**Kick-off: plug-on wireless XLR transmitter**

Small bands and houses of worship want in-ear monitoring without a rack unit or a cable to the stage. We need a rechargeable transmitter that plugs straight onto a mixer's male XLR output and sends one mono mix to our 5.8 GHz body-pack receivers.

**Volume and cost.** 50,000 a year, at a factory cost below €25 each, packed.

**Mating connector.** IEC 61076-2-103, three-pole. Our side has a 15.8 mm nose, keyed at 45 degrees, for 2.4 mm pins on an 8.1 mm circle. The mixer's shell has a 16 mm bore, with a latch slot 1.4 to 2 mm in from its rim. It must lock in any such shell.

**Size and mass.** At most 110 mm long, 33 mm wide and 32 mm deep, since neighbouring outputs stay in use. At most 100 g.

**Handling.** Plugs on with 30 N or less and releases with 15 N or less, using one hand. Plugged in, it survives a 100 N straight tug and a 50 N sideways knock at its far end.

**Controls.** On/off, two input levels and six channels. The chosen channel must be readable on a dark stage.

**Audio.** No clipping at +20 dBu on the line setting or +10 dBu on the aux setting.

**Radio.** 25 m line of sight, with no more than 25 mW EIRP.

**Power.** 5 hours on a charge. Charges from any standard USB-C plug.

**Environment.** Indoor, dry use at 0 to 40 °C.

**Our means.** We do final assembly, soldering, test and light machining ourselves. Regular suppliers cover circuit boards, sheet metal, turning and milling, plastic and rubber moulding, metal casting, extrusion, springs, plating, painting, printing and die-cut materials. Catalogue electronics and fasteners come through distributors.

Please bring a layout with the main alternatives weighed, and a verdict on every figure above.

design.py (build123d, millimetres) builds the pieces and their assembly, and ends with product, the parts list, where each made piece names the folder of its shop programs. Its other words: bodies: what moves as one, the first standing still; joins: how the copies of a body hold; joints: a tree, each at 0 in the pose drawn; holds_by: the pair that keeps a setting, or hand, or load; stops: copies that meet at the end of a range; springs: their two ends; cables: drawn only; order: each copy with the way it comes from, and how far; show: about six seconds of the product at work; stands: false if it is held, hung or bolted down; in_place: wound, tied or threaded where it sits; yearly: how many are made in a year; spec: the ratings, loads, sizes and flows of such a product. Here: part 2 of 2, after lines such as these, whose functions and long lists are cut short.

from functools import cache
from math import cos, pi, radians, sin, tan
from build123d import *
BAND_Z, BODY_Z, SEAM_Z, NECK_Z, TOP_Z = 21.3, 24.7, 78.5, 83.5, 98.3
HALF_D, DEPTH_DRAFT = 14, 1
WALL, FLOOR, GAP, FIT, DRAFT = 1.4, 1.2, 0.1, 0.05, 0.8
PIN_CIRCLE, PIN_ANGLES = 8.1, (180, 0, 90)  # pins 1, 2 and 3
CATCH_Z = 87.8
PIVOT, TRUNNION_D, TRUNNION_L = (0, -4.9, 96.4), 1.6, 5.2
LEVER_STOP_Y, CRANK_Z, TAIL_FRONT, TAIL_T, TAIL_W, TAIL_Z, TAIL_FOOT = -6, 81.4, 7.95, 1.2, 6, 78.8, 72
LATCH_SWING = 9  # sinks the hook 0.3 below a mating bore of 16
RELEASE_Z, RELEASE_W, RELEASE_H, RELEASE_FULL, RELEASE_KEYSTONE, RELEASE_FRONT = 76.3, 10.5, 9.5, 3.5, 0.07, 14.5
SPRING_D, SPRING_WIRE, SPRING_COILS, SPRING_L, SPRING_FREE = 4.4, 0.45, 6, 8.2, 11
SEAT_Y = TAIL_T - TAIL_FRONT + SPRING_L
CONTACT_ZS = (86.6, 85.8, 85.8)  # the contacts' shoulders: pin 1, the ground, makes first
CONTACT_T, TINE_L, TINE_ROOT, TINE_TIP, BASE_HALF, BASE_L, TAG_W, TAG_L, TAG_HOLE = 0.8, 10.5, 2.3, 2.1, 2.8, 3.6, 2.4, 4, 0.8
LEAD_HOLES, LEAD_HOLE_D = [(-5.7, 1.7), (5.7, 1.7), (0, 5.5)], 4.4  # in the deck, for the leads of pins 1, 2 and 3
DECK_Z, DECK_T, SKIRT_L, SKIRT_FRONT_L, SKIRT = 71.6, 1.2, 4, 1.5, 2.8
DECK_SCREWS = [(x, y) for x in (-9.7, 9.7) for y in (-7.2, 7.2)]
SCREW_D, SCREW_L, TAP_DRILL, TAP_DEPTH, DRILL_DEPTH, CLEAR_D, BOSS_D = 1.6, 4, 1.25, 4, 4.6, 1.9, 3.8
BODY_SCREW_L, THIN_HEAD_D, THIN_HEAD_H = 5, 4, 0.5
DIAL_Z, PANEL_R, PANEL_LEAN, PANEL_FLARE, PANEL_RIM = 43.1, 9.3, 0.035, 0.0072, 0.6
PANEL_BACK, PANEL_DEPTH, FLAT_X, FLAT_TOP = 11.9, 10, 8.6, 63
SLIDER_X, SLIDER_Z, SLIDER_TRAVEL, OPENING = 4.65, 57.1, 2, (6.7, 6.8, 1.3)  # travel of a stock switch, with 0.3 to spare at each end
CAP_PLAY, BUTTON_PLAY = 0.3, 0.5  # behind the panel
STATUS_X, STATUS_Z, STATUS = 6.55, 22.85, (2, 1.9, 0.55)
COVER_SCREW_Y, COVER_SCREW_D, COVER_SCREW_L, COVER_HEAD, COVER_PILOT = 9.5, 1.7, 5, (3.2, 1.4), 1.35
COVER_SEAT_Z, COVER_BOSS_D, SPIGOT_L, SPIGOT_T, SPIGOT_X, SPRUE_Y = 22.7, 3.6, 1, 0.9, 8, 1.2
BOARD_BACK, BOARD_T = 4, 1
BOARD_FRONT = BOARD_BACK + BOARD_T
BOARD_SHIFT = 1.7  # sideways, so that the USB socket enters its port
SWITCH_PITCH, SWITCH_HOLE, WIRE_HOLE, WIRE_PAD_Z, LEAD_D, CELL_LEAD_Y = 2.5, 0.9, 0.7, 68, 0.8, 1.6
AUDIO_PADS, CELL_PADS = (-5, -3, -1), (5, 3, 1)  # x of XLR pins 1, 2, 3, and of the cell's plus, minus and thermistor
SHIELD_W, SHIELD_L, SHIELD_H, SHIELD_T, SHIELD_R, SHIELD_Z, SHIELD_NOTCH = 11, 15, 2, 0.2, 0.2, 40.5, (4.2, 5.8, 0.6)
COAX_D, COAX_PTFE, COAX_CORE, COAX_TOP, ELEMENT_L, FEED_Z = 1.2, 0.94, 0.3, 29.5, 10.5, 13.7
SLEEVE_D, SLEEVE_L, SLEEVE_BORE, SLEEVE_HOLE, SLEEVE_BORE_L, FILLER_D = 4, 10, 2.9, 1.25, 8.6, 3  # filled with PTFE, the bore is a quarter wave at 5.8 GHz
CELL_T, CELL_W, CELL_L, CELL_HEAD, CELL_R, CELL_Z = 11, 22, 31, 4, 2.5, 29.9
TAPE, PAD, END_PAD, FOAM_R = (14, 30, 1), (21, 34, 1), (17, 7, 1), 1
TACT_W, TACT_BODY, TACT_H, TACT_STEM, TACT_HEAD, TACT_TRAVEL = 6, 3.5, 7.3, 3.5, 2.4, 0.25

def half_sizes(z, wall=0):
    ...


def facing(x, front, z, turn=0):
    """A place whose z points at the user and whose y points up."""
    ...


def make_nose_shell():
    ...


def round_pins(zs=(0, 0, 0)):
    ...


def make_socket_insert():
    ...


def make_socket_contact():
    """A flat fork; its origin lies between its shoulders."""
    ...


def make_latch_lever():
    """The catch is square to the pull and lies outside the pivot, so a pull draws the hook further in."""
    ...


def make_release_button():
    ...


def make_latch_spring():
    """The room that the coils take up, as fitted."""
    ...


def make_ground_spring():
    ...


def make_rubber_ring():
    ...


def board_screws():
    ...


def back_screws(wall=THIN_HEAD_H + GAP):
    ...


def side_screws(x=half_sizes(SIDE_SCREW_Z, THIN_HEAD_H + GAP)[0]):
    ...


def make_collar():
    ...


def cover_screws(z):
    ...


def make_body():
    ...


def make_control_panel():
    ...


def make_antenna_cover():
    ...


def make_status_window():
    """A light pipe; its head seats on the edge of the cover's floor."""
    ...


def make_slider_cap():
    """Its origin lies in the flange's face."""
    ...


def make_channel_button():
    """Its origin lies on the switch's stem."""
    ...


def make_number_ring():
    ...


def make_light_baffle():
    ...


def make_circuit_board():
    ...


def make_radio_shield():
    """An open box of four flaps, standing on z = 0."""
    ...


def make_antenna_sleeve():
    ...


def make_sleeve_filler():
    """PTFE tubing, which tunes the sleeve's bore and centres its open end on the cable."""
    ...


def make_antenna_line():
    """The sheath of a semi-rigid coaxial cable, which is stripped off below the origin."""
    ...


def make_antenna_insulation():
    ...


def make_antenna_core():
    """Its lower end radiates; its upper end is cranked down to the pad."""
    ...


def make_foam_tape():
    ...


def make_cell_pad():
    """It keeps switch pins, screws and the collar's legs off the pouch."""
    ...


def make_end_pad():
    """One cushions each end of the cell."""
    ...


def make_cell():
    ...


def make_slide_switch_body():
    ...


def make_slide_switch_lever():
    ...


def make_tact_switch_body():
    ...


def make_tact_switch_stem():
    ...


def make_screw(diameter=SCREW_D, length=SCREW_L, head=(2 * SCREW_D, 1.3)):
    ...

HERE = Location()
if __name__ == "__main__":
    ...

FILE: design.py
    slider_places = [(-SLIDER_X, SLIDER_Z + SLIDER_TRAVEL / 2), (SLIDER_X, SLIDER_Z - SLIDER_TRAVEL / 2)]
    switch_places = [facing(side * SLIDER_X, BOARD_FRONT, SLIDER_Z, side * 90) for side in (-1, 1)]
    back_wall = Location((0, half_sizes(CELL_Z, WALL)[1] - 0.1, CELL_Z), (-DEPTH_DRAFT, 0, 0))

    cell_place = back_wall * Pos(0, -TAPE[2] - CELL_T / 2, 0)
    antenna_place = Pos(0, COAX_D / 2 - BOARD_BACK, FEED_Z)
    contact, cap, window, end_pad = make_socket_contact(), make_slider_cap(), make_status_window(), make_end_pad()
    screw, body_screw = make_screw(), make_screw(SCREW_D, BODY_SCREW_L, (THIN_HEAD_D, THIN_HEAD_H))
    cover_screw = make_screw(COVER_SCREW_D, COVER_SCREW_L, COVER_HEAD)
    switch, switch_lever = make_slide_switch_body(), make_slide_switch_lever()
    assembly = Compound(children=[
        HERE * make_body(),  # Body-1
        HERE * make_collar(),  # Collar-1
        HERE * make_nose_shell(),  # Nose shell-1
        HERE * make_socket_insert(),  # Socket insert-1
        *[place * facing(0, 0, 0) * Rot(0, 90, 0) * contact for place in round_pins(CONTACT_ZS)],  # Socket contact
        HERE * make_latch_lever(),  # Latch lever-1
        facing(0, TAIL_FRONT, RELEASE_Z) * make_release_button(),  # Release button-1
        facing(0, -SEAT_Y, RELEASE_Z) * make_latch_spring(),  # Latch spring-1
        HERE * make_ground_spring(),  # Ground spring-1
        Pos(0, 0, NECK_Z) * make_rubber_ring(),  # Rubber ring-1
        HERE * make_control_panel(),  # Control panel-1
        *[facing(x, PANEL_BACK - CAP_PLAY, z) * cap for x, z in slider_places],  # Slider cap
        facing(0, BOARD_FRONT + TACT_H, DIAL_Z) * make_channel_button(),  # Channel button-1
        HERE * make_number_ring(),  # Number ring-1
        facing(0, BOARD_FRONT + GAP, DIAL_Z) * make_light_baffle(),  # Light baffle-1
        HERE * make_antenna_cover(),  # Antenna cover-1
        *[facing(x, 10.6, STATUS_Z) * window for x in (-STATUS_X, STATUS_X)],  # Status window
        facing(0, BOARD_BACK, 0) * make_circuit_board(),  # Circuit board-1
        Location((0, -BOARD_BACK, SHIELD_Z), (-90, 0, 0)) * make_radio_shield(),  # Radio shield-1
        antenna_place * make_antenna_sleeve(),  # Antenna sleeve-1
        antenna_place * Pos(0, 0, SLEEVE_L - SLEEVE_BORE_L) * make_sleeve_filler(),  # Sleeve filler-1
        antenna_place * make_antenna_line(),  # Antenna line-1
        antenna_place * make_antenna_insulation(),  # Antenna insulation-1
        antenna_place * make_antenna_core(),  # Antenna core-1
        *[place * switch for place in switch_places],  # Slide switch body
        *[place * switch_lever for place in switch_places],  # Slide switch lever
        facing(0, BOARD_FRONT, DIAL_Z, 90) * make_tact_switch_body(),  # Tactile switch body-1
        facing(0, BOARD_FRONT, DIAL_Z, 90) * make_tact_switch_stem(),  # Tactile switch stem-1
        cell_place * make_cell(),  # Cell-1
        back_wall * facing(0, 0, CELL_L / 2) * make_foam_tape(),  # Foam tape-1
        cell_place * facing(0, CELL_T / 2, (CELL_L + CELL_HEAD) / 2) * make_cell_pad(),  # Cell pad-1
        *[cell_place * Pos(0, (CELL_T - END_PAD[1]) / 2, z) * end_pad for z in (-END_PAD[2], CELL_L + CELL_HEAD)],  # End pad
        *[Location((x, y, DECK_Z), (180, 0, 0)) * screw for x, y in DECK_SCREWS],  # Screw
        *[place * screw for place in board_screws()],  # Screw
        Location((0, TAIL_T - TAIL_FRONT, RELEASE_Z), (-90, 0, 0)) * screw,  # Button screw, thread lock-1
        *[place * body_screw for place in back_screws() + side_screws()],  # Body screw
        *[place * Rot(180, 0, 0) * cover_screw for place in cover_screws(COVER_SEAT_Z)],  # Cover screw
    ])


def made(name, material, finish, **more):
    return {name: {"folder": name.lower().replace(" ", "_"), "material": material, "finish": finish, **more}}


def lead(colour, pad_x, *places):
    """A wire that ends in its hole in the board, from behind."""
    places += (([pad_x, -BOARD_BACK, WIRE_PAD_Z], [0, -1, 0]),)
    return {"d": LEAD_D, "finish": f"{colour} plastic", "through": [["housing", *place] for place in places]}


def socket_lead(pad_x, angle, shoulder, hole):
    eye = Vector((PIN_CIRCLE + CONTACT_T + LEAD_D) / 2, 0, shoulder - BASE_L - TAG_L + TAG_W / 2).rotate(Axis.Z, angle)
    across = [([1, -1.5, DECK_Z - 1.8], [-1, 0, 0])] if hole[0] > 1 else []
    return lead("black", pad_x, (list(eye), [0, 0, -1]), ([*hole, DECK_Z], [0, 0, -1]), *across)


SATIN, BLACK, SMOKED = "#c9c2b2 satin nickel", "#161616 plastic", "#202226 translucent plastic"
SLIDE, TACT = "slide switch SS-12D00 G3, SPDT 0.3 A 30 V, 2 mm travel", "tactile switch 6 x 6 x 7.3 with 2.4 square head for a key top, surface mount, 1.6 N"
COAX = "semi-rigid coaxial cable 1.2 mm, 50 ohm, cut and stripped"
product = {
    "name": "Plug-on wireless XLR transmitter",
    "yearly": 50000,

    "pieces": {
        **made("Body", "ABS", BLACK),
        **made("Collar", "zinc", SATIN),
        **made("Nose shell", "zinc", SATIN),
        **made("Socket insert", "PBT-GF30", BLACK),
        **made("Socket contact", "phosphor bronze", "silver"),
        **made("Latch lever", "zinc", "nickel"),
        **made("Release button", "zinc", SATIN),
        **made("Latch spring", "stainless steel 304", "stainless steel"),
        **made("Ground spring", "stainless spring steel 301", "stainless steel", flexible=True),
        **made("Rubber ring", "silicone", "black rubber"),
        **made("Control panel", "ABS", BLACK),
        **made("Slider cap", "ABS", BLACK),
        **made("Channel button", "ABS", BLACK),
        **made("Number ring", "PC", SMOKED),
        **made("Light baffle", "ABS", BLACK),
        **made("Antenna cover", "ABS", "#cbc4b4 paint"),
        **made("Status window", "PC", SMOKED),
        **made("Circuit board", "FR4", "green"),
        **made("Radio shield", "steel DC01", "tin"),
        **made("Antenna sleeve", "brass C360", "brass"),
        **made("Foam tape", "foam", "black foam"),
        **made("Cell pad", "foam", "black foam"),
        **made("End pad", "foam", "black foam"),
        "Sleeve filler": {"bought": "PTFE tubing 1.2 x 3 mm, cut to length", "material": "ptfe", "finish": "white plastic", "grams": 0.12},
        "Antenna line": {"bought": COAX, "material": "copper", "finish": "copper", "grams": 0.06},
        "Antenna insulation": {"bought": COAX, "material": "ptfe", "finish": "white plastic", "grams": 0.04},
        "Antenna core": {"bought": COAX, "material": "copper", "finish": "silver", "grams": 0.02},
        "Slide switch body": {"bought": SLIDE, "material": "zinc steel", "finish": "zinc steel", "grams": 0.24},
        "Slide switch lever": {"bought": SLIDE, "material": "pom", "finish": "black plastic", "grams": 0.04},
        "Tactile switch body": {"bought": TACT, "material": "pa6", "finish": "black plastic", "grams": 0.25},
        "Tactile switch stem": {"bought": TACT, "material": "pom", "finish": "grey plastic", "grams": 0.05},
        "Cell": {"bought": "lithium polymer pouch cell 112235, 3.7 V, 860 mAh, with protection board and NTC thermistor", "material": "foil pouch, lithium polymer",
                 "finish": "silver foil", "grams": 17},
        "Screw": {"bought": "ISO7045 M1.6x4"},
        "Button screw, thread lock": {"bought": "ISO7045 M1.6x4"},
        "Body screw": {"bought": "thin flat-head machine screw M1.6 x 5, head 4 x 0.5, cross recess", "material": "steel", "finish": "blackened steel", "grams": 0.12,
                       "threads": [{"male": True, "d": SCREW_D, "pitch": 0.35, "from": [0, 0, -0.5], "to": [0, 0, -BODY_SCREW_L]}]},
        "Cover screw": {"bought": "TAPPING 1.7x5"},
    },
    "bodies": {
        "housing": ["Body-1"],
        "latch": ["Latch lever-1", "Release button-1", "Button screw, thread lock-1"],
        "level slider": ["Slider cap-1", "Slide switch lever-1"],
        "power slider": ["Slider cap-2", "Slide switch lever-2"],
        "channel button": ["Channel button-1", "Tactile switch stem-1"],
    },
    "joins": [
        ["Ground spring-1", "Nose shell-1", "snap"],
        ["Control panel-1", "Body-1", "snap"],
        ["Socket insert-1", "Nose shell-1", "press"],
        *[[f"Socket contact-{k}", "Socket insert-1", "press"] for k in (1, 2, 3)],
        *[[f"Status window-{k}", "Antenna cover-1", "glue"] for k in (1, 2)],
        # Caps and button grip by their ribs only, and the panel keeps them on
        *[[f"Slider cap-{k}", f"Slide switch lever-{k}", "press"] for k in (1, 2)],
        ["Channel button-1", "Tactile switch stem-1", "press"],
        *[[name, "Circuit board-1", "solder"] for name in ("Slide switch body-1", "Slide switch body-2", "Tactile switch body-1", "Radio shield-1", "Antenna line-1", "Antenna core-1")],
        ["Antenna sleeve-1", "Antenna line-1", "solder"],
        ["Sleeve filler-1", "Antenna sleeve-1", "press"],
        # Tape and pads are self-adhesive
        ["Foam tape-1", "Cell-1", "glue"],
        ["Foam tape-1", "Body-1", "glue"],
        *[[name, "Cell-1", "glue"] for name in ("Cell pad-1", "End pad-1", "End pad-2")],
    ],
    "joints": [
        {"name": "release", "type": "hinge", "on": "housing", "moves": "latch", "at": PIVOT, "axis": [1, 0, 0], "range": [0, LATCH_SWING]},
        {"name": "level", "type": "slide", "on": "housing", "moves": "level slider", "at": [-SLIDER_X, -PANEL_BACK, SLIDER_Z], "axis": [0, 0, -1], "range": [0, SLIDER_TRAVEL],
         "holds_by": ["Slide switch lever-1", "Slide switch body-1"]},
        {"name": "power", "type": "slide", "on": "housing", "moves": "power slider", "at": [SLIDER_X, -PANEL_BACK, SLIDER_Z], "axis": [0, 0, 1], "range": [0, SLIDER_TRAVEL],
         "holds_by": ["Slide switch lever-2", "Slide switch body-2"]},
        {"name": "channel", "type": "slide", "on": "housing", "moves": "channel button", "at": [0, -PANEL_BACK, DIAL_Z], "axis": [0, 1, 0], "range": [0, TACT_TRAVEL]},
    ],
    "stops": [
        {"joint": "release", "at": 0, "between": ["Latch lever-1", "Nose shell-1"]},
        {"joint": "release", "at": LATCH_SWING, "between": ["Latch lever-1", "Collar-1"]},
    ],
    "springs": [{"copy": "Latch spring-1", "from": ["housing", [0, SEAT_Y, RELEASE_Z]], "to": ["latch", [0, SEAT_Y - SPRING_L, RELEASE_Z]]}],
    "cables": [  # each is soldered before the housing is shut, and has slack that lies folded over the cell
        *[socket_lead(*row) for row in zip(AUDIO_PADS, PIN_ANGLES, CONTACT_ZS, LEAD_HOLES)],
        *[lead(colour, x, ([x, CELL_LEAD_Y, CELL_Z + CELL_L + CELL_HEAD], [0, 0, 1])) for colour, x in zip(("red", "black", "white"), CELL_PADS)],
    ],
    "order": [
        {"group": "insert", "steps": [{"put": ["Socket insert-1"]}, {"put": [f"Socket contact-{k}" for k in (1, 2, 3)], "from": [0, 0, -1], "travel": 22}]},
        {"group": "latch", "steps": [{"put": ["Release button-1"]}, {"put": ["Latch lever-1"], "from": [0, 1, 0], "travel": 10}, {"put": ["Button screw, thread lock-1"], "from": [0, 1, 0], "travel": 10}]},
        {"group": "head", "steps": [
            {"put": ["Nose shell-1"]},
            {"put": ["@latch"], "path": [[0, 7, 0], [0, 0, -35]]},
            {"put": ["@insert"], "from": [0, 0, -1], "travel": 35},
            {"put": ["Latch spring-1"], "from": [0, 0, -1], "travel": 15},
            {"put": ["Collar-1"], "from": [0, 0, -1], "travel": 20},
            {"put": [f"Screw-{k}" for k in (1, 2, 3, 4)], "from": [0, 0, -1], "travel": 20},
            {"put": ["Ground spring-1"], "in_place": "opened"},
            {"put": ["Rubber ring-1"], "from": [0, 0, 1], "travel": 18}]},
        {"group": "sleeve", "steps": [{"put": ["Antenna sleeve-1"]}, {"put": ["Sleeve filler-1"], "from": [0, 0, 1], "travel": 12}]},
        {"group": "antenna", "steps": [{"put": ["Antenna line-1", "Antenna insulation-1", "Antenna core-1"]}, {"put": ["@sleeve"], "from": [0, 0, -1], "travel": 25}]},
        {"group": "board", "steps": [
            {"put": ["Circuit board-1"]},
            {"put": ["Tactile switch body-1", "Tactile switch stem-1"], "from": [0, -1, 0], "travel": 10},
            *[{"put": [f"Slide switch body-{k}", f"Slide switch lever-{k}"], "from": [0, -1, 0], "travel": 10} for k in (1, 2)],
            {"put": ["Radio shield-1"], "from": [0, 1, 0], "travel": 10},
            {"put": ["@antenna"], "from": [0, 1, 0], "travel": 10}]},
        {"group": "cell", "steps": [
            {"put": ["Cell-1"]},
            {"put": ["Foam tape-1"], "from": [0, 1, 0], "travel": 10},
            {"put": ["Cell pad-1"], "from": [0, -1, 0], "travel": 10},
            *[{"put": [f"End pad-{k}"], "from": [0, 0, way], "travel": 10} for k, way in ((1, -1), (2, 1))]]},
        {"group": "cover", "steps": [{"put": ["Antenna cover-1"]}, {"put": ["Status window-1", "Status window-2"], "from": [0, -1, 0], "travel": 10}]},
        {"put": ["Body-1"]},
        {"put": ["@cell"], "path": [[0, -2, 0], [0, 0, 45]]},
        {"put": ["@board"], "path": [[-BOARD_SHIFT, 0, 0], [0, 0, 70]]},
        {"put": ["@head"], "from": [0, 0, 1], "travel": 20},
        {"put": ["Body screw-1", "Body screw-2"], "from": [0, 1, 0], "travel": 10},
        {"put": ["Screw-5", "Screw-6"], "from": [0, -1, 0], "travel": 15},
        {"put": ["Light baffle-1"], "from": [0, -1, 0], "travel": 15},
        {"put": ["Slider cap-1", "Slider cap-2", "Channel button-1"], "from": [0, -1, 0], "travel": 10},
        {"put": ["Number ring-1"], "from": [0, -1, 0], "travel": 10},
        {"put": ["Control panel-1"], "from": [0, -1, 0], "travel": 10},
        *[{"put": [f"Body screw-{k}"], "from": [side, 0, 0], "travel": 10} for k, side in ((3, -1), (4, 1))],
        {"put": ["@cover"], "from": [0, 0, -1], "travel": 32},
        {"put": ["Cover screw-1", "Cover screw-2"], "from": [0, 0, -1], "travel": 10},
    ],
    "show": [
        {"move": {"release": LATCH_SWING}, "seconds": 0.8}, {"move": {"release": 0}, "seconds": 0.5},
        {"move": {"level": SLIDER_TRAVEL}, "seconds": 0.8}, {"move": {"power": SLIDER_TRAVEL}, "seconds": 0.8}, {"light": True, "seconds": 1},
        {"move": {"channel": TACT_TRAVEL}, "seconds": 0.5}, {"move": {"channel": 0}, "seconds": 0.5}, {"light": True, "seconds": 1},
    ],
    "stands": False,
    "spec": {"size": [30, 28, 99], "grams": 90, "volts": 3.7, "watts": 0.6, "run_hours": 5,
             "loads": [{"joint": "release", "newtons": 15}, {"on": "Channel button-1", "newtons": 10, "way": [0, 1, 0]},
                       {"on": "Latch lever-1", "newtons": 100, "way": [0, 0, 1], "at": [0, -8.2, CATCH_Z]},
                       {"on": "Antenna cover-1", "newtons": 50, "way": [0, 1, 0], "at": [0, -6, 5]}]},
}
